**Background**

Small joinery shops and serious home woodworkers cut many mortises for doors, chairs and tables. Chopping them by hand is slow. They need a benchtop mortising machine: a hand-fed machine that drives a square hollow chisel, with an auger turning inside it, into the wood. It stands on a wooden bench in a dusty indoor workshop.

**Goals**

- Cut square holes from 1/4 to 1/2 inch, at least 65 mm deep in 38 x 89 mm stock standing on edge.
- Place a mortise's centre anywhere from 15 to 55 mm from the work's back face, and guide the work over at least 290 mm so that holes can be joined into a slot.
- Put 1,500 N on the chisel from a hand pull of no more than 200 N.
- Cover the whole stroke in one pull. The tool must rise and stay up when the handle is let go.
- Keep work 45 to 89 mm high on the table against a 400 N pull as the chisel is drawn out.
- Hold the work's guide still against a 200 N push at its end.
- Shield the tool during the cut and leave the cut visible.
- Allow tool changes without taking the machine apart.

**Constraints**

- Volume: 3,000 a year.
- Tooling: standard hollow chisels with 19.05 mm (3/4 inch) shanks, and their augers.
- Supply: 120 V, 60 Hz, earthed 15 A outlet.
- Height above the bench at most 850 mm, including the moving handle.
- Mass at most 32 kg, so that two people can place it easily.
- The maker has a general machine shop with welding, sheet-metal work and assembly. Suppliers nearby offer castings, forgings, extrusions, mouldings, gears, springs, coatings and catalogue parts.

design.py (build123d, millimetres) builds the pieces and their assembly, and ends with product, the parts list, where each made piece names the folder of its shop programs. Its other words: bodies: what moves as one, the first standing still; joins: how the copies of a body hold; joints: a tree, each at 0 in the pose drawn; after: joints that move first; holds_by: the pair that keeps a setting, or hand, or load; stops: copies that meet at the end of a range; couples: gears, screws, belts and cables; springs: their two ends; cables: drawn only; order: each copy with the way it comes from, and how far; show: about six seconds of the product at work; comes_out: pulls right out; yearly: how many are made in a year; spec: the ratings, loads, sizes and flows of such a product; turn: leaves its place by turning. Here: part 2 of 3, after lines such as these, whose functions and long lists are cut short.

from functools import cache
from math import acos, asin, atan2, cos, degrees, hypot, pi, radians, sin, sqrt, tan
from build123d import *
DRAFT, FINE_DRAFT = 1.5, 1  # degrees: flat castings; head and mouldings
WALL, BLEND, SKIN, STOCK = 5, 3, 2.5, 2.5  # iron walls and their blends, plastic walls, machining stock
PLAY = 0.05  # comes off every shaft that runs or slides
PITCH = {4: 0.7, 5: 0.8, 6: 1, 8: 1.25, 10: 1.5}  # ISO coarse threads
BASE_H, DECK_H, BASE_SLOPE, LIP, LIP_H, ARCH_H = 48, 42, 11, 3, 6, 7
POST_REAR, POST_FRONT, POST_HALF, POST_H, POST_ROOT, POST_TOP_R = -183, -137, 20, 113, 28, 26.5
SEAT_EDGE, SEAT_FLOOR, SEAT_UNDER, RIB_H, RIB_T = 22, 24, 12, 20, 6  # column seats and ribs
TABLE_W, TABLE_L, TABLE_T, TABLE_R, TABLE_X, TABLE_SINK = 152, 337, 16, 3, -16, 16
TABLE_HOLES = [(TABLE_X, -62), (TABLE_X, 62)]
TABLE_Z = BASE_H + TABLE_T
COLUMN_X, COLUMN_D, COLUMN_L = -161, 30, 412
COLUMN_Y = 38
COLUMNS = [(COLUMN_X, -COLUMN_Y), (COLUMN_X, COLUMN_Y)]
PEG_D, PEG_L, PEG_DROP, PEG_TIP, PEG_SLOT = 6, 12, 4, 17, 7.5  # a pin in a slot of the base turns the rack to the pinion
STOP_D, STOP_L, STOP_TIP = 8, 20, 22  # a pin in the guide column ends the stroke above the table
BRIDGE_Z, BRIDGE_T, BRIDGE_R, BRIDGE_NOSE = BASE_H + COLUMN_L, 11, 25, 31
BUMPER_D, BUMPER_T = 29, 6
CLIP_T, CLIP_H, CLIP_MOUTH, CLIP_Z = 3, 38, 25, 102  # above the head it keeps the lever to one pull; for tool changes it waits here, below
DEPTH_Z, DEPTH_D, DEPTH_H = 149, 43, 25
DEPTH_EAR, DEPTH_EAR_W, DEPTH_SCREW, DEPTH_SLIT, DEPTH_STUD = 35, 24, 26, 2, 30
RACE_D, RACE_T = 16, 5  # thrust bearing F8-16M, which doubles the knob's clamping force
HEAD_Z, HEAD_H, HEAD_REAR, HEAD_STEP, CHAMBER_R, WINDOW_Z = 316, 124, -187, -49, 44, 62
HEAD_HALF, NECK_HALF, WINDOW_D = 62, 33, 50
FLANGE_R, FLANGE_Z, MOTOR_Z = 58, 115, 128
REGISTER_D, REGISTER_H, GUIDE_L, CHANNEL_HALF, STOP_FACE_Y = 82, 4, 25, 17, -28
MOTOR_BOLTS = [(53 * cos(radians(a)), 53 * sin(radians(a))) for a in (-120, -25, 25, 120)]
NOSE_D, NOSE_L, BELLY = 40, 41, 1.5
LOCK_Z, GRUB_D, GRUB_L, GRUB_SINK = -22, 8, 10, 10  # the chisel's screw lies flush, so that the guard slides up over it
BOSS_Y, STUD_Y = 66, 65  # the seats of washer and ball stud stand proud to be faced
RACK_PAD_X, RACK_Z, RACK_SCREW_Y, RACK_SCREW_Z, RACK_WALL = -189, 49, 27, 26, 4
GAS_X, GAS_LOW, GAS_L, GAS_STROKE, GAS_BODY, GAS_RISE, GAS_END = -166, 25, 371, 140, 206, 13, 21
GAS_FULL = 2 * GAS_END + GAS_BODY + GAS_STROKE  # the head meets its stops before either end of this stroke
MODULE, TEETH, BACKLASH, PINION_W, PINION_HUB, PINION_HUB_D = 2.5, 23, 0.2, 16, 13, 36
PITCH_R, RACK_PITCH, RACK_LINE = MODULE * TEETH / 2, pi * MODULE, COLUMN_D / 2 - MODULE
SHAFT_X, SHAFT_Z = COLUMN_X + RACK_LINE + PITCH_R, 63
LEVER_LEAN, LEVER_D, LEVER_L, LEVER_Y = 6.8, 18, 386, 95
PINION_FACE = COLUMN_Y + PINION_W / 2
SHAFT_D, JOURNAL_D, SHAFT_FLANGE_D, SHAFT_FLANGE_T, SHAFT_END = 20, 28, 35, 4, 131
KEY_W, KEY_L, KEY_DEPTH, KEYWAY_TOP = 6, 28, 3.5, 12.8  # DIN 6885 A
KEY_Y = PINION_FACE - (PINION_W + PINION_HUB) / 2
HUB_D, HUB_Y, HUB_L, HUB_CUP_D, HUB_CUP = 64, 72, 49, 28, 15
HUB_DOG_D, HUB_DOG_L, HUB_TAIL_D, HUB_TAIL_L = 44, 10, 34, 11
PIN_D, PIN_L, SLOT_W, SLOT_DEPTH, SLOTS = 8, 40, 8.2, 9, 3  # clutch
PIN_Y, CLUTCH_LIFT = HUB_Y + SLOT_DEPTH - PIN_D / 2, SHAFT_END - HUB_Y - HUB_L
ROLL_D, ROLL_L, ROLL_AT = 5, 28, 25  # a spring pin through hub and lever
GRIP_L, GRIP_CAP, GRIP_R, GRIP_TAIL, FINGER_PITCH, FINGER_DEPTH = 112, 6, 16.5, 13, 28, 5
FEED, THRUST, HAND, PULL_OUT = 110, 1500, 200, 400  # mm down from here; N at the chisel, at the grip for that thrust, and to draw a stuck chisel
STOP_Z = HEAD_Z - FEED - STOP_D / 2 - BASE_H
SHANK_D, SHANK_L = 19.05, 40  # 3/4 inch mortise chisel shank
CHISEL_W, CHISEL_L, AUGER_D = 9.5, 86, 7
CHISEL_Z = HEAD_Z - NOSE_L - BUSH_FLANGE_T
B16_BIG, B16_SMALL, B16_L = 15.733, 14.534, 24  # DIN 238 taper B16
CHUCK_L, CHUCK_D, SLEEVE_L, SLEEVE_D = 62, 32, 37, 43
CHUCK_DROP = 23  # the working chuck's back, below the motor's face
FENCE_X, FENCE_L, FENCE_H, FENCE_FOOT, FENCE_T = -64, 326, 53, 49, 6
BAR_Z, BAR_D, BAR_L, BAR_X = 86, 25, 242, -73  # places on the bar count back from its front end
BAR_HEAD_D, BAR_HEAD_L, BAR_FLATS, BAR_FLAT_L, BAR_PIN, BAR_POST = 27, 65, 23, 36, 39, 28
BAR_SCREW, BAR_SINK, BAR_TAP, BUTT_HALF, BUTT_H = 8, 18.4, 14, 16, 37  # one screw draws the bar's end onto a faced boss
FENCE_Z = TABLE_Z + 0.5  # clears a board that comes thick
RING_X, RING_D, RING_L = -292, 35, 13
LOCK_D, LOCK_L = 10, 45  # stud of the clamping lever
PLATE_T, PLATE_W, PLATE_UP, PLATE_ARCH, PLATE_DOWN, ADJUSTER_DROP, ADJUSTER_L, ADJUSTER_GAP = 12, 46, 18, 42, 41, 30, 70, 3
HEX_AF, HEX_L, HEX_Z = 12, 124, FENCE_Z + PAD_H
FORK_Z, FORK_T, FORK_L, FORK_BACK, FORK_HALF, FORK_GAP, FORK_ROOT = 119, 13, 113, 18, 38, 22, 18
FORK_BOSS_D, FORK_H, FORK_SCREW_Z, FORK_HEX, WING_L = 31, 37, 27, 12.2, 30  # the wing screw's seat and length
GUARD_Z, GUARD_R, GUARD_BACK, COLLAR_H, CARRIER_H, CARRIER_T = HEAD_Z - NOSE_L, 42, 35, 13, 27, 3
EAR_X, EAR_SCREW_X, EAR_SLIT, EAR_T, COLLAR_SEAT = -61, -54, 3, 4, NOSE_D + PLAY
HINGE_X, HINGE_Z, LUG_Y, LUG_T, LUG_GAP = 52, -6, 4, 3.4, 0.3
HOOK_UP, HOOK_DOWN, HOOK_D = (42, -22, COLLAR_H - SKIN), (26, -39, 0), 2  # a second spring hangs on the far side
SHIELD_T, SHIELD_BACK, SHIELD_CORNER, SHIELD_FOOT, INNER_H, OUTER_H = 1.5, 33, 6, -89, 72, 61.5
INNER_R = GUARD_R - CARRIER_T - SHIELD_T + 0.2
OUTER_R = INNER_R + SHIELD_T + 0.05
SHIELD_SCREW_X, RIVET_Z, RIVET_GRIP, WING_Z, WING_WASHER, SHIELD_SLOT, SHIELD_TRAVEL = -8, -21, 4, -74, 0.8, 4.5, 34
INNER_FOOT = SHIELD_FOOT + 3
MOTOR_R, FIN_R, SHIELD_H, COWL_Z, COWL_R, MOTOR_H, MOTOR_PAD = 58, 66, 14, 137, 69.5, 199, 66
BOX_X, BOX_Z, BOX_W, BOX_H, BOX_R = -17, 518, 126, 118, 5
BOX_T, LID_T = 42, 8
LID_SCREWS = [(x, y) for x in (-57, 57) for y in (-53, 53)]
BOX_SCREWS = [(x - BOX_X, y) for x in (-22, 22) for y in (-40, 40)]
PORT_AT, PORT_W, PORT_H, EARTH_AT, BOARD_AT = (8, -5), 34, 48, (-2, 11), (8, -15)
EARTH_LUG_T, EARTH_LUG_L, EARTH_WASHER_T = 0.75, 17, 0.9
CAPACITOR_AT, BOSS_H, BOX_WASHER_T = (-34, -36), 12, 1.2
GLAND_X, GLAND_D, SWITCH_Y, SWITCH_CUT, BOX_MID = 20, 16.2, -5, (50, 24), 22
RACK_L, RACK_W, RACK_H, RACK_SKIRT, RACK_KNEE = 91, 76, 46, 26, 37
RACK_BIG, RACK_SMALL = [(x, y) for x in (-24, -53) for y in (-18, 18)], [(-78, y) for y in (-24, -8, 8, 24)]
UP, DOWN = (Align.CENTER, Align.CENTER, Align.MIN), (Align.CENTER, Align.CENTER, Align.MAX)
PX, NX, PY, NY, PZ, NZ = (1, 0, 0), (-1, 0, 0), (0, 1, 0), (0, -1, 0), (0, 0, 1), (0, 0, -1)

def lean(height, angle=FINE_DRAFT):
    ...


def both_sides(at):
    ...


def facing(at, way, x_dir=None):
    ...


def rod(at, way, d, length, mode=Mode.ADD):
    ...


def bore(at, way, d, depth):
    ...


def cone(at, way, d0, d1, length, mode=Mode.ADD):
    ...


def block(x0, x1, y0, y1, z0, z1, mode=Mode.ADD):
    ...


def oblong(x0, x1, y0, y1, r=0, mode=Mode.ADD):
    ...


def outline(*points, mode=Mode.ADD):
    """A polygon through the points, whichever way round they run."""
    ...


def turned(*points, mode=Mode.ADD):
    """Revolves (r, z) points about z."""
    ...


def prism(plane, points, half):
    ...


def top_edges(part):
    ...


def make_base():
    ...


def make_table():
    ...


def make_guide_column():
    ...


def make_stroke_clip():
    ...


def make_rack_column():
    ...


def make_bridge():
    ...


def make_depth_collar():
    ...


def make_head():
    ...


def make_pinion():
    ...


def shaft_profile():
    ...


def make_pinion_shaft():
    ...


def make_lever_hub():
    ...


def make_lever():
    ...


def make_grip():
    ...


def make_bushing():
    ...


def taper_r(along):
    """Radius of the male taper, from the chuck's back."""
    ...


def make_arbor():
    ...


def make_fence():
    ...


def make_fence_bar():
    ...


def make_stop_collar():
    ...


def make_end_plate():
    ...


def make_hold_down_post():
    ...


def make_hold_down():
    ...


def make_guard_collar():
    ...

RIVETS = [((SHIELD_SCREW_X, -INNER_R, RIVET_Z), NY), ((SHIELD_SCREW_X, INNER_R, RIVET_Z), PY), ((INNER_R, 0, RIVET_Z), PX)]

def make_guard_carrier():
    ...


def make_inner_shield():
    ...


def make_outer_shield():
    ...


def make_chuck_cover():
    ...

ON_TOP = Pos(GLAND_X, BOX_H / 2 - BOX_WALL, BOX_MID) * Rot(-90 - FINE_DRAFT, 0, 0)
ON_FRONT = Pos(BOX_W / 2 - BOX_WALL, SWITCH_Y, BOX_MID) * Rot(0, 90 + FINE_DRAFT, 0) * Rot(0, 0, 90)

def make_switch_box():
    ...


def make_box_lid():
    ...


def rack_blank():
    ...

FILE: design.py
def rack_moulding():
    low = RACK_H - RACK_SKIRT
    with BuildPart() as rack:
        add(rack_blank())
        with BuildSketch():
            oblong(SKIN - RACK_L, -RACK_WALL, SKIN - RACK_W / 2, RACK_W / 2 - SKIN, 2)
        extrude(amount=RACK_H - SKIN, taper=FINE_DRAFT, mode=Mode.SUBTRACT)
        add(prism(Plane.XZ, [(-RACK_L - 1, 0), (-RACK_L - 1, low), (-RACK_KNEE, low), (-5, 0)], RACK_W), mode=Mode.SUBTRACT)
        for holes, d in ((RACK_BIG, SHANK_D + 0.3), (RACK_SMALL, 8)):
            for x, y in holes:
                cone((x, y, RACK_H - 1), NZ, d + 4.4, d + 3.6, 13)
                cone((x, y, RACK_H), NZ, d + 0.4, d, 14, Mode.SUBTRACT)
    return rack.part

def make_tool_rack():
    with BuildPart() as rack:
        add(rack_moulding())
        for y in (-RACK_SCREW_Y, RACK_SCREW_Y):
            bore((0, y, RACK_SCREW_Z), NX, 5.5, RACK_WALL + 2)
    return rack.part


def coil(outer, wire, length):
    with BuildPart() as spring:
        turned((outer / 2 - wire, 0), (outer / 2, 0), (outer / 2, length), (outer / 2 - wire, length))
    return spring.part


# outside diameter, wire, fitted length
FENCE_SPRING_X = BAR_X - BAR_PIN - 2
FENCE_SPRING = (34, 2, FENCE_SPRING_X - POST_FRONT + lean(BAR_Z - 17 - POST_ROOT, DRAFT))
CLUTCH_SPRING = (26, 2, HUB_CUP + CLUTCH_LIFT)
HOOK_TIP = Vector(-0.5, -0.5, SKIN / 2 + 2)  # a hook's tip, from its eye
HOOK_ENDS = (Vector(HOOK_UP) + HOOK_TIP, Vector(HOOK_DOWN) - HOOK_TIP)
HOOKS = list(zip(*map(both_sides, HOOK_ENDS)))
GUARD_SPRING = (6.5, 0.6, (HOOK_ENDS[1] - HOOK_ENDS[0]).length)


def make_fence_spring():
    return coil(*FENCE_SPRING)


def make_clutch_spring():
    return coil(*CLUTCH_SPRING)


def make_guard_spring():
    outer, wire, length = GUARD_SPRING
    with BuildPart() as spring:
        add(Pos(0, 0, 0.7 * outer) * coil(outer, wire, length - 1.4 * outer))
        with Locations(*[facing((0, 0, z), PY) for z in (outer / 2, length - outer / 2)]):
            Torus((outer - wire) / 2, wire / 2 - 0.01)  # hooks
    return spring.part


# ---------------------------------------------------------------- bought parts

def hexagon(af, z0, z1, mode=Mode.ADD):
    with BuildPart() as body:
        with BuildSketch(Plane.XY.offset(z0)):
            RegularPolygon(af / 2, 6, major_radius=False)
        extrude(amount=z1 - z0)
    add(body.part, mode=mode)


def shank(d, length):
    turned((0, 0), (d / 2, 0), (d / 2, 0.6 - length), (d / 2 - 0.6, -length), (0, -length))


def cap_screw(d, length):
    head, key = {5: (8.5, 4), 6: (10, 5), 8: (13, 6), 10: (16, 8)}[d]
    with BuildPart() as screw:
        shank(d, length)
        turned((0, 0), (head / 2, 0), (head / 2, 0.9 * d), (0.45 * head, d), (0, d))
        hexagon(key, 0.45 * d, d, Mode.SUBTRACT)
    return screw.part


def sunk_screw(d, length):
    with BuildPart() as screw:
        shank(d, length)
        cone((0, 0, 0), NZ, 2.24 * d, d, 0.62 * d)
        hexagon(d - 2, -0.44 * d, 0, Mode.SUBTRACT)
    return screw.part


def set_screw(d, length):
    with BuildPart() as screw:
        shank(d, length)
        hexagon(d / 2, -3, 0, Mode.SUBTRACT)
    return screw.part


def pan_screw(d, length):
    head, high = {3.5: (6.6, 2.9), 4: (8, 3.1)}[d]
    with BuildPart() as screw:
        shank(d, length)
        rod((0, 0, 0), PZ, head, high)
        fillet(top_edges(screw.part), 0.55 * high)
        with Locations((0, 0, high)):
            with PolarLocations(0, 2, angular_range=180):
                Box(d, 0.9, high, mode=Mode.SUBTRACT)
    return screw.part


def hex_bolt(d, length, af, high):
    with BuildPart() as bolt:
        hexagon(af, 0, high)
        cone((0, 0, high), NZ, af, af + 3 * high, high, Mode.INTERSECT)
        shank(d, length)
    return bolt.part


def nut(d, af, high):
    with BuildPart() as body:
        hexagon(af, 0, high)
        bore((0, 0, 0), PZ, d, high)
    return body.part


def washer(hole, outside, t):
    return coil(outside, (outside - hole) / 2, t)


def dowel(d, length):
    with BuildPart() as pin:
        rod((0, 0, 0), PZ, d, length)
        chamfer(pin.edges().filter_by(GeomType.CIRCLE), d / 10)
    return pin.part


def make_spring_pin():
    r = ROLL_D / 2 + 0.02  # it springs out against its hole
    with BuildPart() as pin:
        turned((r - 1, 0), (r - 0.3, 0), (r, 1), (r, ROLL_L - 1), (r - 0.3, ROLL_L), (r - 1, ROLL_L))
        block(0, ROLL_D, -0.3, 0.3, 0, ROLL_L, Mode.SUBTRACT)
    return pin.part


def make_thrust_bearing():
    r = RACE_D / 2
    with BuildPart() as bearing:
        turned((4.1, 0), (r, 0), (r, 1.5), (r - 0.6, 1.5), (r - 0.6, RACE_T - 1.5), (r, RACE_T - 1.5), (r, RACE_T), (4.1, RACE_T))
    return bearing.part


def make_rivet():
    with BuildPart() as rivet:
        turned((0, 1.5), (1.3, 1.1), (2.2, 0), (1.25, 0), (1.25, -RIVET_GRIP), (2.2, -RIVET_GRIP), (1.3, -RIVET_GRIP - 1.1), (0, -RIVET_GRIP - 1.5))
    return rivet.part


def wings(span, high, boss, boss_h, t):
    lobe = span / 6
    with BuildPart() as body:
        cone((0, 0, 0), PZ, boss, 0.85 * boss, boss_h)
        for side in (-1, 1):
            with BuildSketch(Plane.XZ):
                with Locations((side * (span / 2 - lobe), high - lobe)):
                    Circle(lobe)
                oblong(side * 0.3 * boss, side * 0.4 * boss, 0.2 * boss_h, 0.9 * boss_h)
                make_hull()
            extrude(amount=t / 2, both=True)
    return body.part


def make_wing_nut():
    with BuildPart() as body:
        add(wings(20, 10.4, 8, 5.2, 1.6))
        bore((0, 0, 0), PZ, 4, 11)
    return body.part


def wing_knob(across, wide, high, hub, hub_h, d, length):
    with BuildPart() as body:
        with BuildSketch(Plane.XY.offset(hub_h)) as star:
            with PolarLocations(across / 4, 3):
                Rectangle(across / 2, wide)
            fillet(star.vertices().filter_by(lambda v: hypot(v.X, v.Y) < wide), wide)
            fillet(star.vertices().filter_by(lambda v: hypot(v.X, v.Y) > across / 2), wide / 3)
        extrude(amount=high - hub_h)
        fillet(top_edges(body.part), 1)
        rod((0, 0, 0), PZ, hub, hub_h + 2)
        shank(d, length)
    return body.part


def knob(across, lobes, high, hub, hub_h, d, length):
    with BuildPart() as body:
        with BuildSketch(Plane.XY.offset(hub_h)) as star:
            Circle(across / 2)
            with PolarLocations(0.62 * across, lobes, 180 / lobes):
                Circle(1.3 * across / lobes, mode=Mode.SUBTRACT)
            fillet(star.vertices().filter_by(lambda v: abs(v.Y) > 0.1 or v.X < 0), across / 16)
        extrude(amount=high - hub_h)
        chamfer(top_edges(body.part), 0.8)
        rod((0, 0, 0), PZ, hub, hub_h)
        shank(d, length)
    return body.part


def make_clamping_lever():
    with BuildPart() as lever:
        for x, z, wide, high in ((0, 15, 13, 21), (19, 16, 12, 20), (36, 22.5, 11, 11), (54, 26.5, 11, 6.5), (70, 29, 11, 5), (85, 29.5, 12, 5)):
            with BuildSketch(Plane((x, 0, z), x_dir=PY, z_dir=PX)):
                RectangleRounded(wide, high, 2)
        loft()
        rod((78, 0, 24), PZ, 12.4, 5)
        turned((0, 0), (7, 0), (7, 4), (10.5, 4), (9.5, 27), (8, 28), (0, 28))
        shank(LOCK_D, LOCK_L)
    return lever.part


def make_key():
    with BuildPart() as key:
        with BuildSketch():
            SlotOverall(KEY_L - 0.1, KEY_W - 0.03)
        extrude(amount=KEY_W)
    return key.part


def make_bumper():
    with BuildPart() as ring:
        Torus((BUMPER_D + BUMPER_T) / 2, BUMPER_T / 2)
    return ring.part


def make_ball_stud():
    with BuildPart() as stud:
        hexagon(12, 0, 4)
        rod((0, 0, 0), PZ, 6, GAS_RISE)
        shank(8, 11)
        with Locations((0, 0, GAS_RISE)):
            Sphere(5)
    return stud.part


def ball_socket():
    """The ball's middle is the origin; the stud comes from +y, the shank points down."""
    with BuildPart() as socket:
        Sphere(8.5)
        rod((0, 0, -6), NZ, 10, GAS_END - 6)
        block(-9, 9, 3.5, 9, -6.5, 9, Mode.SUBTRACT)
        Sphere(5.05, mode=Mode.SUBTRACT)
    return socket.part


def make_gas_socket():
    with BuildPart() as socket:
        add(ball_socket())
        bore((0, 0, -GAS_END), PZ, 6, 12)
    return socket.part


def make_gas_tube():
    end = -GAS_END - GAS_BODY
    with BuildPart() as tube:
        rod((0, 0, -GAS_END), NZ, 18, GAS_BODY)
        fillet(tube.edges().filter_by(GeomType.CIRCLE), 2)
        rod((0, 0, -GAS_END), PZ, 6, 9)
        with Locations((0, 0, end + 19)):
            Torus(9.6, 1.2, mode=Mode.SUBTRACT)
        bore((0, 0, end), PZ, 8.1, 30)
        bore((0, 0, end + 30), PZ, 15, GAS_BODY - 36)
    return tube.part


def make_gas_rod():
    piston = GAS_FULL - GAS_END - GAS_BODY + 30
    with BuildPart() as part:
        add(ball_socket(), rotation=(0, 180, 0))
        rod((0, 0, GAS_END), PZ, 8, piston - GAS_END)
        rod((0, 0, piston), PZ, 14.9, 8)
    return part.part


def make_motor_shield():
    with BuildPart() as shield_:
        rod((0, 0, 0), PZ, 2 * MOTOR_R + 2, SHIELD_H)
        for a in (-15, 90, 195):
            with Locations(Rot(0, 0, a) * Pos(MOTOR_R + 3, 0, 3)):
                Cylinder(5.5, SHIELD_H - 3, align=UP)  # lugs for the tie bolts
        rod((0, 0, 0), NZ, REGISTER_D - 0.03, REGISTER_H - 1)
        bore((0, 0, -REGISTER_H), PZ, 17.05, 2 * SHIELD_H)
        for x, y in MOTOR_BOLTS:
            bore((x, y, 0), PZ, 5, 11)
    return shield_.part


def on_box(x, y, z):
    """A place on the switch box, in the product."""
    return (BOX_X + x, -MOTOR_PAD - z, BOX_Z + y)


def make_motor_frame():
    drop = Vector(0, 0, HEAD_Z + MOTOR_Z)
    with BuildPart() as frame:
        with BuildSketch(Plane.XY.offset(SHIELD_H)):
            Circle(MOTOR_R)
            with PolarLocations(FIN_R - 5, 32):
                Rectangle(10, 3)
        extrude(amount=COWL_Z + 12 - SHIELD_H)
        block(-32, 32, -MOTOR_PAD, -40, SHIELD_H, COWL_Z - 4)
        bore((0, 0, 0), PZ, 17.05, MOTOR_H)
        for x, y in (*BOX_SCREWS, EARTH_AT):
            bore(Vector(on_box(x, y, 0)) - drop, PY, 4, 11)
    return frame.part


def make_motor_cowl():
    with BuildPart() as cowl:
        rod((0, 0, COWL_Z), PZ, 2 * COWL_R, MOTOR_H - COWL_Z)
        fillet(top_edges(cowl.part), 11)
        offset(amount=-1, openings=cowl.faces().sort_by(Axis.Z)[0])
        with BuildSketch(Plane.XY.offset(MOTOR_H)):  # air grille
            for r in (52, 43, 34, 25):
                Circle(r)
                Circle(r - 5, mode=Mode.SUBTRACT)
            with PolarLocations(0, 3, angular_range=180):
                Rectangle(2 * COWL_R, 5, mode=Mode.SUBTRACT)
        extrude(amount=-1, mode=Mode.SUBTRACT)
        for a in (-33.75, -157.5, 90):  # its three screws, each on a fin
            with Locations(Rot(0, 0, a) * facing((COWL_R - 0.1, 0, COWL_Z + 7), PX)):
                add(pan_screw(4, COWL_R - FIN_R - 0.1))
    return cowl.part

def make_motor_shaft():
    with BuildPart() as shaft:
        turned((0, -CHUCK_DROP - B16_L + 1), (taper_r(B16_L - 1), -CHUCK_DROP - B16_L + 1), (taper_r(-2), 2 - CHUCK_DROP), (8.5, 2 - CHUCK_DROP), (8.5, MOTOR_H - 15), (0, MOTOR_H - 15))
        with Locations((0, 0, COWL_Z + 28)):
            with PolarLocations(32, 7):
                Box(50, 2, 22)  # fan
    return shaft.part


def make_terminal_board():
    with BuildPart() as board:
        Box(28, 20, 8, align=UP)
        with GridLocations(9, 0, 3, 1):
            Cylinder(2, 14, align=UP)
    return board.part


def make_earth_lug():
    with BuildPart() as lug:
        rod((0, 0, 0), PZ, 8, EARTH_LUG_T)
        block(0, 8, -1.4, 1.4, 0, EARTH_LUG_T)
        rod((EARTH_LUG_L, 0, 2.2), NX, 4.3, 10)
        bore((EARTH_LUG_L, 0, 2.2), NX, 2.4, 8)
        bore((0, 0, 0), PZ, 4.3, EARTH_LUG_T)
    return lug.part

def make_capacitor():
    with BuildPart() as case:  # the ear's hole is the origin
        block(-19, 19, 6, 64, SKIN - BOSS_H, SKIN - BOSS_H + 26)
        fillet(case.edges().filter_by(Axis.Z), 2)
        block(-5, 5, -5, 7, 0, 2)
        bore((0, 0, 0), PZ, 4.3, 2)
    return case.part


def make_gland():
    with BuildPart() as gland:
        hexagon(19, 0, 4)
        turned((0, -8), (8, -8), (8, 5), (10, 5), (10, 15), (8.5, 19), (6, 21), (0, 21))
        with PolarLocations(10, 12):
            with Locations((0, 0, 10)):
                Box(1.6, 2, 10)
        bore((0, 0, -8), PZ, 8, 29)
    return gland.part


PADDLE_AT, PADDLE_SWING = (5, 0, 9), 12
SWITCH_TABS = [(x, y, -27) for x in (-12, 12) for y in (-6, 6)]


def make_switch_housing():
    long, wide = SWITCH_CUT
    with BuildPart() as housing:
        with BuildSketch(Plane.XZ):
            outline((-42, 0), (42, 0), (41, 8), (22, 17), (17, 17), (15, 6), (-4, 6), (-6, 17), (-24, 17), (-29, 11), (-42, 10))
        extrude(amount=17, both=True)
        block(-43, 20, -14, 14, 4, 20, Mode.SUBTRACT)
        block(-long / 2 + 0.1, long / 2 - 0.1, -wide / 2 + 0.1, wide / 2 - 0.1, -20, 0)
        for side in (-1, 1):
            add(prism(Plane.XZ, [(side * (long / 2 - 0.2), -SKIN), (side * (long / 2 + 0.6), -SKIN - 0.1), (side * (long / 2 - 0.2), -10)], 5))
        with Locations(*SWITCH_TABS):
            Box(0.8, 6.3, 8, align=UP)
        for y in (-17, 14):
            rod((PADDLE_AT[0], y, PADDLE_AT[2] - 1.5), PY, 8, 3)
        bore(Vector(PADDLE_AT) - Vector(0, 16, 0), PY, 3.1, 32)
    return housing.part


def make_switch_paddle():
    x, _, z = PADDLE_AT
    with BuildPart() as paddle:
        add(prism(Plane.XZ, [(-35, 4), (-31, 4), (-31, 6), (x, 6), (17, 6.6), (17, 12), (-27, 12), (-35, 14)], 13.5))
        rod((x, -15.5, z), PY, 3, 31)
    return paddle.part


def make_switch_key():
    with BuildPart() as key:
        with BuildSketch(Plane.XY.offset(12)):
            with Locations((PADDLE_AT[0], 0)):
                Ellipse(11, 10)
        extrude(amount=5)
        fillet(top_edges(key.part), 3)
    return key.part


def make_plug():
    with BuildPart() as plug:  # NEMA 5-15P
        for z, wide in ((0, 26), (26, 14)):
            with BuildSketch(Plane.XY.offset(z)):
                RectangleRounded(wide, wide, wide / 4)
        loft()
        cone((0, 0, 26), PZ, 12, 9, 20)
        with Locations((-6.35, 5.2), (6.35, 5.2)):
            Box(1.52, 6.35, 17.5, align=DOWN)
        rod((0, -6.7, 0), NZ, 4.75, 20.6)
    return plug.part


def make_chuck_body():
    r = CHUCK_D / 2
    with BuildPart() as chuck:
        turned((B16_BIG / 2, 0), (r, 0), (r, CHUCK_L - 7), (r - 5, CHUCK_L), (7, CHUCK_L), (7, B16_L + 2), (B16_SMALL / 2, B16_L + 2), (B16_SMALL / 2, B16_L))
        for a in (20, 140, 260):
            with Locations(Rot(0, 0, a)):
                block(AUGER_D / 2 - 0.03, 8, -2, 2, CHUCK_L - 22, CHUCK_L)  # jaw
                bore((-r, 0, SLEEVE_L + 7), PX, 6, 6)  # key hole
    return chuck.part


def make_chuck_sleeve():
    r = SLEEVE_D / 2
    with BuildPart() as sleeve:
        turned((CHUCK_D / 2, 2.5), (r - 2, 2.5), (r, 4.5), (r, SLEEVE_L), (CHUCK_D / 2, SLEEVE_L + 1))
        with BuildSketch(Plane.XY.offset(6), Plane.XY.offset(20)):  # two knurled bands
            with PolarLocations(r, 60):
                Rectangle(0.8, 0.8, rotation=45)
        extrude(amount=5.5, mode=Mode.SUBTRACT)
        with PolarLocations(r - 2, 30):
            add(prism(Plane.YZ, [(0, SLEEVE_L - 3), (1.9, SLEEVE_L + 1.2), (-1.9, SLEEVE_L + 1.2)], 2.6), mode=Mode.SUBTRACT)
    return sleeve.part


def make_chisel():
    with BuildPart() as chisel:  # its shoulder is at z = 0
        turned((0, SHANK_L), (SHANK_D / 2, SHANK_L), (SHANK_D / 2, 0), (12, 0), (12, -3), (CHISEL_W / 2, -9), (0, -9))
        Box(CHISEL_W, CHISEL_W, CHISEL_L, align=DOWN)
        bore((0, 0, SHANK_L), NZ, AUGER_D + 1.2, SHANK_L + CHISEL_L)
        cone((0, 0, -CHISEL_L), PZ, CHISEL_W * sqrt(2) - 0.3, AUGER_D + 1.2, 5, Mode.SUBTRACT)  # the inside bevel leaves four points
        with BuildSketch(Plane.XZ):
            with Locations((0, -CHISEL_L / 2)):
                SlotOverall(50, 5, rotation=90)  # chip window
        extrude(amount=-CHISEL_W, mode=Mode.SUBTRACT)
    return chisel.part


def make_auger():
    lead, turns = 20, 4
    with BuildSketch() as land:
        Circle(AUGER_D / 2 + 0.1)
        with Locations((3.2, 0), (-3.2, 0)):
            Circle(2.2, mode=Mode.SUBTRACT)
    with BuildPart() as auger:  # z = 0 lies at the chisel's points
        turned((0, -3), (1.2, -0.5), (CHISEL_W / 2 - 0.3, 0), (CHISEL_W / 2, -1.2), (CHISEL_W / 2, 1), (AUGER_D / 2 + 0.6, 2), (0, 2))
        with Locations((3.6, 0), (-3.6, 0)):
            Cylinder(2.5, 8, mode=Mode.SUBTRACT)
        flutes = Solid.extrude_linear_with_rotation(land.face(), (0, 0, 0), (0, 0, lead), 360)
        with Locations(*[(0, 0, 2 + k * lead) for k in range(turns)]):
            add(flutes)
        rod((0, 0, 2 + turns * lead), PZ, AUGER_D, 115)
    return auger.part


# ---------------------------------------------------------------- places

HEAD = Pos(0, 0, HEAD_Z)
MOTOR = Pos(0, 0, HEAD_Z + MOTOR_Z)
CHUCK = facing((0, 0, HEAD_Z + MOTOR_Z - CHUCK_DROP), NZ, PX)
SHAFT_AT = (SHAFT_X, 0, HEAD_Z + SHAFT_Z)
SHAFT = facing(SHAFT_AT, PY, NX) * Rot(0, 0, -LEVER_LEAN)  # z along the shaft, y along the lever
PINION = SHAFT * facing((0, 0, PINION_FACE), NZ, PX)
LEVER = SHAFT * facing((0, 0, LEVER_Y), PY, NX)
BAR = facing((BAR_X, 0, BAR_Z), NX, PZ)
FORK_X = BAR_X - BAR_POST
GUARD = Pos(0, 0, GUARD_Z)
BOX = Pos(on_box(0, 0, 0)) * Rot(90, 0, 0)
SWITCH = BOX * ON_FRONT
RACK = Pos(RACK_PAD_X, 0, HEAD_Z + RACK_Z) * Rot(0, FINE_DRAFT, 0)
SPARE = RACK * Pos(*RACK_BIG[0], RACK_H)
GAS_Y = -STUD_Y - GAS_RISE
KNOB_AT = (COLUMN_X - DEPTH_SCREW, COLUMN_Y + DEPTH_EAR_W / 2 - 1 + RACE_T, DEPTH_Z + DEPTH_H / 2)
LOCK_AT = (COLUMN_X, 0, BAR_Z + (BAR_D - PLAY) / 2 + LOCK_L)
WING_AT = (FORK_X, HEX_AF / 2 + WING_L, FORK_Z + FORK_SCREW_Z)
ADJUSTER_AT = (RING_X - PLATE_T - ADJUSTER_GAP, 0, BAR_Z - ADJUSTER_DROP)
LUG_OUT = LUG_Y + LUG_T + LUG_GAP + CARRIER_T
EAR_OUT = EAR_SLIT / 2 + EAR_T - lean(COLLAR_H / 2 - 3)
PLUG = facing((-70, 125, 13), NX, PY)

if __name__ == "__main__":
    end_washer, end_screw, grub, lid_screw = washer(8.4, 32, 3), cap_screw(8, 16), set_screw(6, 8), pan_screw(3.5, 13)
    chuck_body, chuck_sleeve, stud, cover, m4_screw = make_chuck_body(), make_chuck_sleeve(), make_ball_stud(), make_chuck_cover(), pan_screw(4, 12)
    assembly = Compound(children=[
        make_base(),  # Base-1
        Pos(TABLE_X, 0, BASE_H) * make_table(),  # Table-1
        *[Pos(x, y, TABLE_Z - (TABLE_SINK - 2.24 * 6) / 2) * sunk_screw(6, 25) for x, y in TABLE_HOLES],  # Table screw
        Pos(*COLUMNS[0], BASE_H) * make_guide_column(),  # Guide column-1
        Pos(*COLUMNS[1], BASE_H) * make_rack_column(),  # Rack column-1
        facing((COLUMN_X, STOP_TIP - COLUMN_Y, BASE_H + STOP_Z), NY) * dowel(STOP_D, STOP_L),  # Stop pin-1
        facing((COLUMN_X, PEG_TIP + COLUMN_Y, BASE_H - PEG_DROP), NY) * dowel(PEG_D, PEG_L),  # Column pin-1
        Pos(*COLUMNS[0], CLIP_Z) * make_stroke_clip(),  # Stroke clip-1
        *[facing((x, y, SEAT_UNDER), NZ) * cap_screw(10, 25) for x, y in COLUMNS],  # Column screw
        Pos(COLUMN_X, 0, BRIDGE_Z) * make_bridge(),  # Bridge-1
        *[Pos(x, y, BRIDGE_Z + BRIDGE_T) * washer(10.5, 20, 2) for x, y in COLUMNS],  # Bridge washer
        *[Pos(x, y, BRIDGE_Z + BRIDGE_T + 2) * hex_bolt(10, 30, 16, 6.4) for x, y in COLUMNS],  # Bridge bolt
        Pos(*COLUMNS[0], BRIDGE_Z - BUMPER_T / 2) * make_bumper(),  # Bumper ring-1
        Pos(*COLUMNS[1], DEPTH_Z) * make_depth_collar(),  # Depth collar-1
        facing(KNOB_AT, NY) * make_thrust_bearing(),  # Knob bearing-1
        facing(KNOB_AT, PY, PZ) * Rot(0, 0, -10) * wing_knob(44, 9, 26, 15, 12, 8, DEPTH_STUD),  # Depth knob-1
        HEAD * make_head(),  # Head-1
        PINION * make_pinion(),  # Pinion-1
        PINION * facing((0, (SHAFT_D - PLAY) / 2 + 8, PINION_W + PINION_HUB / 2), PY) * grub,  # Set screw-1
        SHAFT * make_pinion_shaft(),  # Pinion shaft-1
        SHAFT * facing((SHAFT_D / 2 - KEY_DEPTH, 0, KEY_Y), PX, PZ) * make_key(),  # Key-1
        SHAFT * facing((-PIN_L / 2, 0, PIN_Y), PX) * dowel(PIN_D, PIN_L),  # Clutch pin-1
        *[SHAFT * facing((0, 0, z), way) * end_washer for z, way in ((shaft_profile()[0][1], NZ), (SHAFT_END, PZ))],  # Shaft washer
        *[SHAFT * facing((0, 0, z), way) * end_screw for z, way in ((shaft_profile()[0][1] - 3, NZ), (SHAFT_END + 3, PZ))],  # Shaft screw
        SHAFT * Pos(0, 0, HUB_Y) * make_lever_hub(),  # Lever hub-1
        SHAFT * Pos(0, 0, HUB_Y + HUB_L - HUB_CUP) * make_clutch_spring(),  # Clutch spring-1
        LEVER * make_lever(),  # Lever-1
        SHAFT * Pos(0, ROLL_AT, HUB_Y + HUB_DOG_L) * make_spring_pin(),  # Lever pin-1
        LEVER * Pos(0, 0, LEVER_L - GRIP_L) * make_grip(),  # Grip-1
        *[facing((GAS_X, -STUD_Y, z), NY) * stud for z in (GAS_LOW, GAS_LOW + GAS_L)],  # Gas spring stud
        Pos(GAS_X, GAS_Y, GAS_LOW + GAS_L) * make_gas_socket(),  # Gas spring socket-1
        Pos(GAS_X, GAS_Y, GAS_LOW + GAS_L) * make_gas_tube(),  # Gas spring tube-1
        Pos(GAS_X, GAS_Y, GAS_LOW) * make_gas_rod(),  # Gas spring rod-1
        MOTOR * make_motor_shield(),  # Motor end shield-1
        MOTOR * make_motor_frame(),  # Motor frame-1
        MOTOR * make_motor_cowl(),  # Motor cowl-1
        MOTOR * make_motor_shaft(),  # Motor shaft-1
        BOX * Pos(*BOARD_AT) * make_terminal_board(),  # Motor terminal board-1
        *[HEAD * facing((x, y, FLANGE_Z - lean(FLANGE_R + 4.75 - abs(y))), NZ) * cap_screw(5, 22) for x, y in MOTOR_BOLTS],  # Motor screw
        *[place * chuck_body for place in (CHUCK, SPARE)],  # Chuck body
        *[place * chuck_sleeve for place in (CHUCK, SPARE)],  # Chuck sleeve
        SPARE * make_arbor(),  # Arbor-1
        Pos(0, 0, HEAD_Z - NOSE_L) * make_bushing(),  # Bushing-1
        Pos(0, 0, CHISEL_Z) * make_chisel(),  # Chisel-1
        Pos(0, 0, CHISEL_Z - CHISEL_L) * make_auger(),  # Auger-1
        HEAD * facing((0, -SHANK_D / 2 - GRUB_L, LOCK_Z), NY) * set_screw(GRUB_D, GRUB_L),  # Chisel screw-1
        *[HEAD * facing((0, 0, WINDOW_Z), way, PX) * cover for way in (NY, PY)],  # Chuck cover
        BOX * make_switch_box(),  # Switch box-1
        *[BOX * Pos(x, y, SKIN) * washer(4.3, 16, BOX_WASHER_T) for x, y in BOX_SCREWS],  # Box washer
        *[BOX * Pos(x, y, SKIN + BOX_WASHER_T) * m4_screw for x, y in BOX_SCREWS],  # Box screw
        BOX * Pos(*EARTH_AT) * make_earth_lug(),  # Earth lug-1
        BOX * Pos(*EARTH_AT, EARTH_LUG_T) * washer(4.1, 7.6, EARTH_WASHER_T),  # Earth lock washer-1
        BOX * Pos(*EARTH_AT, EARTH_LUG_T + EARTH_WASHER_T) * pan_screw(4, 10),  # Earth screw-1
        BOX * Pos(*CAPACITOR_AT, BOSS_H) * make_capacitor(),  # Capacitor-1
        BOX * Pos(*CAPACITOR_AT, BOSS_H + 2) * pan_screw(3.5, 9.5),  # Capacitor screw-1
        BOX * ON_TOP * make_gland(),  # Cable gland-1
        BOX * ON_TOP * Pos(0, 0, -SKIN - 5) * nut(16, 22, 5),  # Gland locknut-1
        SWITCH * make_switch_housing(),  # Switch housing-1
        SWITCH * make_switch_paddle(),  # Switch paddle-1
        SWITCH * make_switch_key(),  # Switch key-1
        BOX * Pos(0, 0, BOX_T) * make_box_lid(),  # Box lid-1
        *[BOX * Pos(x, y, BOX_T + LID_T - 4) * lid_screw for x, y in LID_SCREWS],  # Lid screw
        PLUG * make_plug(),  # Plug-1
        RACK * make_tool_rack(),  # Tool rack-1
        *[HEAD * facing((RACK_PAD_X - RACK_WALL, y, RACK_Z + RACK_SCREW_Z), NX) * cap_screw(5, 12) for y in (-RACK_SCREW_Y, RACK_SCREW_Y)],  # Rack screw
        GUARD * make_guard_collar(),  # Guard collar-1
        GUARD * facing((EAR_SCREW_X, -EAR_OUT, COLLAR_H / 2), NY) * pan_screw(4, 18),  # Collar screw-1
        GUARD * facing((EAR_SCREW_X, EAR_OUT, COLLAR_H / 2), PY) * nut(4, 7, 5),  # Collar nut-1
        GUARD * make_guard_carrier(),  # Guard carrier-1
        GUARD * facing((HINGE_X, -LUG_OUT, HINGE_Z), NY) * pan_screw(4, 30),  # Hinge screw-1
        GUARD * facing((HINGE_X, LUG_OUT, HINGE_Z), PY) * nut(4, 7, 5),  # Hinge nut-1
        *[GUARD * facing(a, b - a, (b - a).cross(Vector(PZ)).cross(b - a)) * make_guard_spring() for a, b in HOOKS],  # Guard spring
        GUARD * Pos(0, 0, INNER_FOOT) * make_inner_shield(),  # Inner shield-1
        *[GUARD * facing(at, way) * Pos(0, 0, RIVET_GRIP - PLAY) * make_rivet() for at, way in RIVETS],  # Shield rivet
        GUARD * Pos(0, 0, SHIELD_FOOT) * make_outer_shield(),  # Outer shield-1
        *[GUARD * facing((SHIELD_SCREW_X, way[1] * INNER_R, WING_Z), -Vector(way)) * pan_screw(4, 10) for way in (NY, PY)],  # Shield screw
        *[GUARD * facing((SHIELD_SCREW_X, way[1] * (OUTER_R + SHIELD_T), WING_Z), way) * washer(4.3, 9, WING_WASHER) for way in (NY, PY)],  # Shield washer
        *[GUARD * facing((SHIELD_SCREW_X, way[1] * (OUTER_R + SHIELD_T + WING_WASHER), WING_Z), way, (-0.2, 0, 1)) * make_wing_nut() for way in (NY, PY)],  # Wing nut

        Pos(FENCE_X, 0, FENCE_Z) * make_fence(),  # Fence-1
        BAR * make_fence_bar(),  # Fence bar-1
        facing((FENCE_X - (BAR_SINK - 2.24 * BAR_SCREW) / 2, 0, BAR_Z), PX) * sunk_screw(BAR_SCREW, 20),  # Fence screw-1
        BAR * facing((0, -17.5, BAR_PIN), PY) * dowel(4, 35),  # Spring seat pin-1
        facing((FENCE_SPRING_X, 0, BAR_Z), NX) * make_fence_spring(),  # Fence spring-1
        facing((RING_X + RING_L, 0, BAR_Z), NX, PZ) * make_stop_collar(),  # Stop collar-1
        Pos(RING_X + RING_L / 2, 0, BAR_Z + (BAR_D - PLAY) / 2 + 8) * set_screw(5, 8),  # Collar set screw-1
        facing((RING_X, 0, BAR_Z), NX, PZ) * make_end_plate(),  # End plate-1

        facing((RING_X - PLATE_T / 2, -(BAR_D - PLAY) / 2 - 8, BAR_Z), NY) * grub,  # Set screw-2
        facing(ADJUSTER_AT, NX) * knob(23, 8, 14, 14, 5, 6, ADJUSTER_L),  # Fence adjuster-1
        facing(LOCK_AT, PZ, NX) * make_clamping_lever(),  # Clamping lever-1
        Pos(FORK_X, 0, HEX_Z) * make_hold_down_post(),  # Hold-down post-1
        facing((FORK_X, HEX_AF / 2 + 8, BAR_Z), PY) * grub,  # Set screw-3
        Pos(FORK_X, 0, FORK_Z) * make_hold_down(),  # Hold-down-1
        facing(WING_AT, PY, PX) * Rot(0, 0, -10) * wing_knob(40, 8, 20, 12, 10, 6, WING_L),  # Wing screw-1
    ])

RED, GUARD_RED = "#7d2019 paint", "#a3262a plastic"
GAS = f"gas spring 8/18, stroke {GAS_STROKE}, length {GAS_FULL}, 350 N, ball sockets"
INDUCTION_MOTOR = "capacitor-run induction motor 120 V 60 Hz 250 W, 1720 rpm, fan cooled, thermally protected, B16 shaft"
PADDLE_SWITCH = "paddle switch with safety key, 2-pole, 125 V 20 A"
DRILL_CHUCK = "keyed drill chuck 13 mm, B16"


def made(folder, material, finish, **more):
    return {"folder": folder, "material": material, "finish": finish, **more}


def unit(name, material, finish, grams, **more):
    return {"bought": name, "material": material, "finish": finish, "grams": grams, **more}


def black(name):
    return {"bought": name, "finish": "blackened steel"}


def thread(male, d, start, end, pitch=None):
    return {"male": male, "d": d, "pitch": pitch or PITCH[d], "from": list(start), "to": list(end)}


def stud_thread(d, length, pitch=None):
    return [thread(True, d, (0, 0, 0), (0, 0, -length), pitch)]


def copies(name, count):
    return [f"{name}-{k + 1}" for k in range(count)]


def put(names, way=None, travel=None):
    return {"put": names if isinstance(names, list) else [names], **({"from": list(way), "travel": travel} if way else {})}


def point(place, at=(0, 0, 0)):
    return list((place * Pos(at)).position)


def way_of(place, way=PZ):
    return list(Vector(point(place, way)) - place.position)


def wire(colour, start, leaves, end, arrives):
    """A core inside the switch box."""
    return {"d": 2.2, "finish": colour, "through": [["head", point(BOX, at), way_of(BOX, way)] for at, way in ((start, leaves), (end, arrives))]}


RISE = BRIDGE_Z - BUMPER_T - HEAD_Z - HEAD_H - lean(HEAD_HALF - COLUMN_Y + (BUMPER_D + BUMPER_T) / 2)
DEPTH_SET = HEAD_Z - FEED - DEPTH_Z - DEPTH_H
DEPTH_LOW = BAR_Z + sqrt(POST_TOP_R ** 2 - (COLUMN_Y - DEPTH_D / 2 + lean(STOCK, DRAFT)) ** 2) - DEPTH_Z
FENCE_OUT = POST_REAR + lean(ADJUSTER_AT[2] - 2.4 - POST_ROOT, DRAFT) - ADJUSTER_AT[0] - ADJUSTER_L
FENCE_BACK = POST_FRONT - lean(BAR_Z - BAR_HEAD_D / 2 - POST_ROOT, DRAFT) - BAR_X + BAR_HEAD_L
RIM_BACK, RIM_DOWN = HINGE_X - OUTER_R - SHIELD_T, HINGE_Z - SHIELD_FOOT
GUARD_OPEN = 180 + degrees(atan2(RIM_BACK, RIM_DOWN) + asin((HINGE_X - CHAMBER_R) / hypot(RIM_BACK, RIM_DOWN)))
GUARD_UP = NOSE_L - COLLAR_H - BELLY - lean(HEAD_HALF)
SET_UP = {"guard": GUARD_OPEN, "guard seat.slide": -GUARD_UP, "guard seat.turn": 30, "fence": -FENCE_X - 19}  # for a mortise along the middle of 38 mm stock
READY = {**SET_UP, "depth": DEPTH_SET, "clutch.turn": -360 / SLOTS}
INLET, TABS = point(ON_TOP, (0, 0, -8)), [point(ON_FRONT, tab) for tab in SWITCH_TABS]
STUDS = [(BOARD_AT[0] + x, BOARD_AT[1], 14) for x in (-9, 0, 9)]
CAPACITOR_LEADS = [(CAPACITOR_AT[0] + 19, y, 22) for y in (-15, 5)]

product = {
    "name": "Benchtop hollow chisel mortiser",
    "yearly": 3000,
    "pieces": {
        "Base": made("base", "cast iron", RED),
        "Table": made("table", "MDF", "#db9342 varnished beech"),
        "Guide column": made("guide_column", "steel C45", "bright steel"),
        "Rack column": made("rack_column", "steel C45", "bright steel"),
        "Stroke clip": made("stroke_clip", "PP", "#d8380f plastic"),
        "Bridge": made("bridge", "cast iron", RED),
        "Depth collar": made("depth_collar", "ductile iron", "black paint"),
        "Head": made("head", "cast iron", RED),
        "Pinion": made("pinion", "steel C45", "blackened steel"),
        "Pinion shaft": made("pinion_shaft", "steel C45", "blackened steel"),
        "Lever hub": made("lever_hub", "steel C45", "blackened steel"),
        "Clutch spring": made("clutch_spring", "spring steel", "blackened steel"),
        "Lever": made("lever", "steel C45", "blackened steel"),
        "Grip": made("grip", "rubber NBR", "black rubber"),
        "Arbor": made("arbor", "steel C45", "bright steel"),
        "Bushing": made("bushing", "steel C45", "blackened steel"),
        "Chuck cover": made("chuck_cover", "PP", "#d8380f plastic"),
        "Switch box": made("switch_box", "ABS V0", "black plastic"),
        "Box lid": made("box_lid", "ABS V0", "black plastic"),
        "Tool rack": made("tool_rack", "ABS", "black plastic"),
        "Guard collar": made("guard_collar", "ABS", GUARD_RED),
        "Guard carrier": made("guard_carrier", "ABS", GUARD_RED),
        "Guard spring": made("guard_spring", "spring steel", "bright steel"),
        "Inner shield": made("inner_shield", "PC", "clear"),
        "Outer shield": made("outer_shield", "PC", "clear"),
        "Fence": made("fence", "cast iron", RED),
        "Fence bar": made("fence_bar", "free-cutting steel 11SMnPb30", "blackened steel"),
        "Fence spring": made("fence_spring", "spring steel", "blackened steel"),
        "Stop collar": made("stop_collar", "free-cutting steel 11SMnPb30", "blackened steel"),
        "End plate": made("end_plate", "mild steel S235", "#5c5340 phosphated steel"),
        "Hold-down post": made("hold_down_post", "steel C45", "blackened steel"),
        "Hold-down": made("hold_down", "cast iron", RED),
        "Table screw": black("ISO10642 M6x25"),
        "Column screw": black("ISO4762 M10x25"),
        "Bridge washer": black("ISO7089 M10"),
        "Bridge bolt": black("ISO4017 M10x30"),
        "Bumper ring": {"bought": f"ORING {BUMPER_D}x{BUMPER_T}"},
        "Set screw": black("ISO4026 M6x8"),
        "Collar set screw": black("ISO4026 M5x8"),
        "Clutch pin": unit(f"hardened dowel pin {PIN_D} m6 x {PIN_L}, 60 HRC, ISO 8734", "hardened steel", "bright steel", 16),
        "Spring seat pin": black("ISO2338 4x35"),
        "Column pin": {"bought": f"ISO2338 {PEG_D}x{PEG_L}"},
        "Stop pin": unit(f"hardened dowel pin {STOP_D} m6 x {STOP_L}, 60 HRC, ISO 8734", "hardened steel", "bright steel", 8),
        "Lever pin": unit(f"slotted spring pin ISO 8752 {ROLL_D} x {ROLL_L}, heavy duty", "spring steel", "blackened steel", 2.6),
        "Shaft screw": black("ISO4762 M8x16"),
        "Motor screw": black("ISO4762 M5x22"),
        "Chisel screw": black(f"ISO4026 M{GRUB_D}x{GRUB_L}"),
        "Box screw": {"bought": "ISO7045 M4x12"},
        "Box washer": unit(f"penny washer M4, 4.3 x 16 x {BOX_WASHER_T}", "zinc steel", "zinc steel", 1.8),
        "Earth screw": {"bought": "ISO7045 M4x10"},
        "Earth lug": unit("insulated ring terminal for an M4 screw, 18 AWG", "copper, tinned", "tin", 0.6),
        "Earth lock washer": unit("spring lock washer M4, DIN 127 B, 4.1 x 7.6 x 0.9", "zinc steel", "zinc steel", 0.2),
        "Capacitor screw": {"bought": "TAPPING 3.5x9.5"},
        "Lid screw": black("TAPPING 3.5x13"),
        "Rack screw": black("ISO4762 M5x12"),
        "Collar screw": {"bought": "ISO7045 M4x18"},
        "Collar nut": {"bought": "ISO10511 M4"},
        "Hinge screw": {"bought": "ISO7045 M4x30"},
        "Hinge nut": {"bought": "ISO10511 M4"},
        "Shield rivet": {"bought": f"RIVET 2.5x{RIVET_GRIP}"},
        "Shield screw": {"bought": "ISO7045 M4x10"},
        "Shield washer": {"bought": "ISO7089 M4"},
        "Wing nut": {"bought": "DIN315 M4"},
        "Fence screw": black(f"ISO10642 M{BAR_SCREW}x20"),
        "Key": unit(f"parallel key DIN6885 A {KEY_W} x {KEY_W} x {KEY_L}, steel C45", "steel C45", "bright steel", 8),
        "Shaft washer": unit("large washer 8.4 x 32 x 3", "mild steel", "blackened steel", 18),
        "Depth knob": unit(f"three-wing knob 44, M8x{DEPTH_STUD} stud", "steel and pa6", "black plastic", 24, threads=stud_thread(8, DEPTH_STUD)),
        "Knob bearing": unit(f"thrust ball bearing F8-16M, 8 x {RACE_D} x {RACE_T}", "bearing steel 100Cr6", "bright steel", 4),
        "Fence adjuster": unit(f"knob screw 23, M6x{ADJUSTER_L} stud", "steel and pa6", "blackened steel", 20, threads=stud_thread(6, ADJUSTER_L)),
        "Clamping lever": unit(f"adjustable clamping lever M{LOCK_D} x {LOCK_L}, lever 85 mm", "steel and zinc", "black paint", 120, threads=stud_thread(LOCK_D, LOCK_L)),
        "Wing screw": unit(f"three-wing knob 40, M6x{WING_L} stud", "steel and pa6", "black plastic", 14, threads=stud_thread(6, WING_L)),
        "Gas spring stud": unit(GAS, "zinc steel", "zinc steel", 12, threads=stud_thread(8, 11)),
        "Gas spring socket": unit(GAS, "zinc steel", "zinc steel", 18, threads=[thread(False, 6, (0, 0, -GAS_END), (0, 0, 12 - GAS_END))]),
        "Gas spring tube": unit(GAS, "mild steel S235", "black paint", 120, threads=[thread(True, 6, (0, 0, -GAS_END), (0, 0, 9 - GAS_END))]),
        "Gas spring rod": unit(GAS, "steel C35", "chrome", 85),
        "Motor end shield": unit(INDUCTION_MOTOR, "aluminium", "black paint", 300, threads=[thread(False, 5, (x, y, 0), (x, y, 11)) for x, y in MOTOR_BOLTS]),
        "Motor frame": unit(INDUCTION_MOTOR, "aluminium", "aluminium", 3900, threads=[
            thread(False, 4, *(Vector(on_box(x, y, z)) - MOTOR.position for z in (0, -11))) for x, y in (*BOX_SCREWS, EARTH_AT)]),
        "Motor cowl": unit(INDUCTION_MOTOR, "mild steel", "black paint", 200),
        "Motor shaft": unit(INDUCTION_MOTOR, "steel C45", "steel", 500),
        "Motor terminal board": unit(INDUCTION_MOTOR, "bakelite", "black plastic", 15),
        "Chuck body": unit(DRILL_CHUCK, "hardened steel", "bright steel", 250),
        "Chuck sleeve": unit(DRILL_CHUCK, "hardened steel", "blackened steel", 110),
        "Chisel": unit("hollow mortise chisel 3/8 inch, 3/4 inch shank, 52 HRC", "hardened alloy steel", "blackened steel", 110),
        "Auger": unit("mortise auger 3/8 inch, 52 HRC", "hardened alloy steel", "steel", 50),
        "Capacitor": unit("motor run capacitor 16 uF 250 V, 58 x 38 x 26, leads", "abs filled with film and resin", "black plastic", 75),
        "Cable gland": unit("cable gland M16 x 1.5, cable 4.5 to 10 mm, nylon", "pa6", "black plastic", 6, threads=stud_thread(16, 8, 1.5)),
        "Gland locknut": unit("locknut M16 x 1.5, nylon", "pa6", "black plastic", 1, threads=[thread(False, 16, (0, 0, 0), (0, 0, 5), 1.5)]),
        "Switch housing": unit(PADDLE_SWITCH, "pa66", "black plastic", 35),
        "Switch paddle": unit(PADDLE_SWITCH, "pa66", "red plastic", 8),
        "Switch key": unit(PADDLE_SWITCH, "pa66", "#f0a010 plastic", 2),
        "Plug": unit("power cord SJT 18/3, 1.8 m, with moulded earthed 5-15P plug, 125 V 10 A", "pvc", "black plastic", 27),
    },
    "bodies": {
        "frame": ["Base-1"],
        "head": ["Head-1", "Gas spring stud-2", "Gas spring socket-1", "Gas spring tube-1", "Motor end shield-1", "Motor frame-1", "Motor cowl-1", "Motor terminal board-1",
                 *copies("Motor screw", 4), "Chuck body-2", "Chuck sleeve-2", "Arbor-1", "Bushing-1", "Chisel-1", "Chisel screw-1", *copies("Chuck cover", 2),
                 "Switch box-1", *copies("Box washer", 4), *copies("Box screw", 4), "Earth lug-1", "Earth lock washer-1", "Earth screw-1", "Capacitor-1", "Capacitor screw-1",
                 "Cable gland-1", "Gland locknut-1", "Switch housing-1", "Box lid-1", *copies("Lid screw", 4), "Tool rack-1", *copies("Rack screw", 2)],
        "guard collar": ["Guard collar-1", "Collar screw-1", "Collar nut-1"],
        "shaft": ["Pinion shaft-1", "Pinion-1", "Key-1", "Set screw-1", "Clutch pin-1", *copies("Shaft washer", 2), *copies("Shaft screw", 2)],
        "handle": ["Lever hub-1", "Lever-1", "Lever pin-1", "Grip-1"],
        "rotor": ["Motor shaft-1", "Chuck body-1", "Chuck sleeve-1", "Auger-1"],
        "paddle": ["Switch paddle-1", "Switch key-1"],  # the key pulls out to lock the switch off
        "guard": ["Guard carrier-1", "Hinge screw-1", "Hinge nut-1", "Inner shield-1", *copies("Shield rivet", 3), *copies("Shield screw", 2),
                  *copies("Shield washer", 2), *copies("Wing nut", 2)],
        "shield": ["Outer shield-1"],
        "depth stop": ["Depth collar-1", "Knob bearing-1"],
        "depth knob": ["Depth knob-1"],
        "fence": ["Fence-1", "Fence bar-1", "Fence screw-1", "Spring seat pin-1", "Hold-down post-1", "Set screw-3"],
        "fence stop": ["Stop collar-1", "Collar set screw-1", "End plate-1", "Set screw-2"],
        "fence adjuster": ["Fence adjuster-1"],
        "fence lock": ["Clamping lever-1"],
        "hold-down": ["Hold-down-1"],
        "wing screw": ["Wing screw-1"],
    },
    "joins": [  # the motor and shaft screws and the pinion's set screw also go in with thread-locking compound
        ["Clutch pin-1", "Pinion shaft-1", "press"], ["Spring seat pin-1", "Fence bar-1", "press"],
        ["Stop pin-1", "Guide column-1", "press"], ["Column pin-1", "Rack column-1", "press"], ["Lever pin-1", "Lever hub-1", "press"], ["Lever pin-1", "Lever-1", "press"],
        ["Grip-1", "Lever-1", "press"], ["Bumper ring-1", "Guide column-1", "press"],  # rubber, stretched over the steel
        ["Stroke clip-1", "Guide column-1", "press"],  # grips by its own spring, and pulls off by hand
        ["Chuck body-1", "Motor shaft-1", "press"], ["Chuck body-2", "Arbor-1", "press"],  # self-holding tapers, which can be knocked apart
        ["Auger-1", "Chuck body-1", "clamp"],
        ["Chuck body-2", "Tool rack-1", "rests"], ["Chuck cover-1", "Head-1", "snap"], ["Chuck cover-2", "Head-1", "snap"],
        ["Switch housing-1", "Switch box-1", "snap"],
    ],
    "joints": [
        # The gas spring lifts the head by RISE, against the bumper ring, while the stroke clip is kept below. For a mortise the guard is swung open, and its collar is set at the
        # top of the nose, ear turned away from the hold-down's post; in stock under 26 mm wide the depth collar must stop the last 9 mm
        {"name": "feed", "type": "slide", "on": "frame", "moves": "head", "at": [*COLUMNS[1], HEAD_Z], "axis": NZ, "range": [-RISE, FEED], "after": READY,
         "holds_by": ["Gas spring tube-1", "Gas spring rod-1"]},
        {"name": "lever", "type": "hinge", "on": "head", "moves": "shaft", "at": SHAFT_AT, "axis": PY, "range": [degrees(-RISE / PITCH_R), degrees(FEED / PITCH_R)],
         "after": READY, "holds_by": ["Gas spring tube-1", "Gas spring rod-1"]},
        {"name": "clutch", "type": "turn-slide", "on": "shaft", "moves": "handle", "at": SHAFT_AT, "axis": PY, "range": {"slide": [0, CLUTCH_LIFT], "turn": [-360 / SLOTS, 0]},
         "after": {"clutch.slide": CLUTCH_LIFT}, "holds_by": ["Lever hub-1", "Clutch pin-1"]},
        {"name": "spindle", "type": "hinge", "on": "head", "moves": "rotor", "at": point(MOTOR), "axis": NZ},
        {"name": "switch", "type": "hinge", "on": "head", "moves": "paddle", "at": point(SWITCH, PADDLE_AT), "axis": way_of(SWITCH, PY), "range": [0, PADDLE_SWING],
         "holds_by": ["Switch paddle-1", "Switch housing-1"]},
        # The collar's screw is slackened first, and draws its slit shut again
        {"name": "guard seat", "type": "turn-slide", "on": "head", "moves": "guard collar", "at": point(GUARD), "axis": NZ, "comes_out": True,
         "range": {"slide": [-GUARD_UP, COLLAR_H], "turn": [-180, 180]}, "holds_by": ["Guard collar-1", "Head-1"]},
        {"name": "guard", "type": "hinge", "on": "guard collar", "moves": "guard", "at": [HINGE_X, 0, GUARD_Z + HINGE_Z], "axis": NY, "range": [0, GUARD_OPEN]},
        # Both wing nuts are slackened first
        {"name": "shield", "type": "slide", "on": "guard", "moves": "shield", "at": [0, 0, GUARD_Z + WING_Z], "axis": NZ, "range": [0, SHIELD_TRAVEL],
         "holds_by": ["Shield washer-1", "Outer shield-1"]},
        {"name": "depth", "type": "slide", "on": "frame", "moves": "depth stop", "at": [*COLUMNS[1], DEPTH_Z], "axis": PZ, "range": [DEPTH_LOW, HEAD_Z - DEPTH_Z - DEPTH_H],
         "after": {"depth lock": 90}, "holds_by": ["Depth collar-1", "Rack column-1"]},
        {"name": "depth lock", "type": "screw", "on": "depth stop", "moves": "depth knob", "at": KNOB_AT, "axis": PY, "pitch": PITCH[8], "range": [0, 90]},
        # The fence runs farther forward when its stop is set back or its adjuster is backed out
        {"name": "fence", "type": "slide", "on": "frame", "moves": "fence", "at": [COLUMN_X, 0, BAR_Z], "axis": PX, "range": [FENCE_BACK, FENCE_OUT],
         "after": {"fence lock": 45}, "holds_by": ["Clamping lever-1", "Fence bar-1"]},
        {"name": "fence stop", "type": "slide", "on": "fence", "moves": "fence stop", "at": [RING_X, 0, BAR_Z], "axis": PX, "comes_out": True,
         "range": [BAR_X - BAR_L - RING_X - RING_L, FENCE_OUT], "holds_by": ["Set screw-2", "Fence bar-1"]},
        {"name": "fence adjuster", "type": "screw", "on": "fence stop", "moves": "fence adjuster", "at": ADJUSTER_AT, "axis": NX, "pitch": PITCH[6], "comes_out": True,
         "range": [-360 * ADJUSTER_GAP / PITCH[6], 360 * (ADJUSTER_L - ADJUSTER_GAP) / PITCH[6]]},
        {"name": "fence lock", "type": "screw", "on": "frame", "moves": "fence lock", "at": LOCK_AT, "axis": PZ, "pitch": PITCH[LOCK_D], "range": [0, 45]},
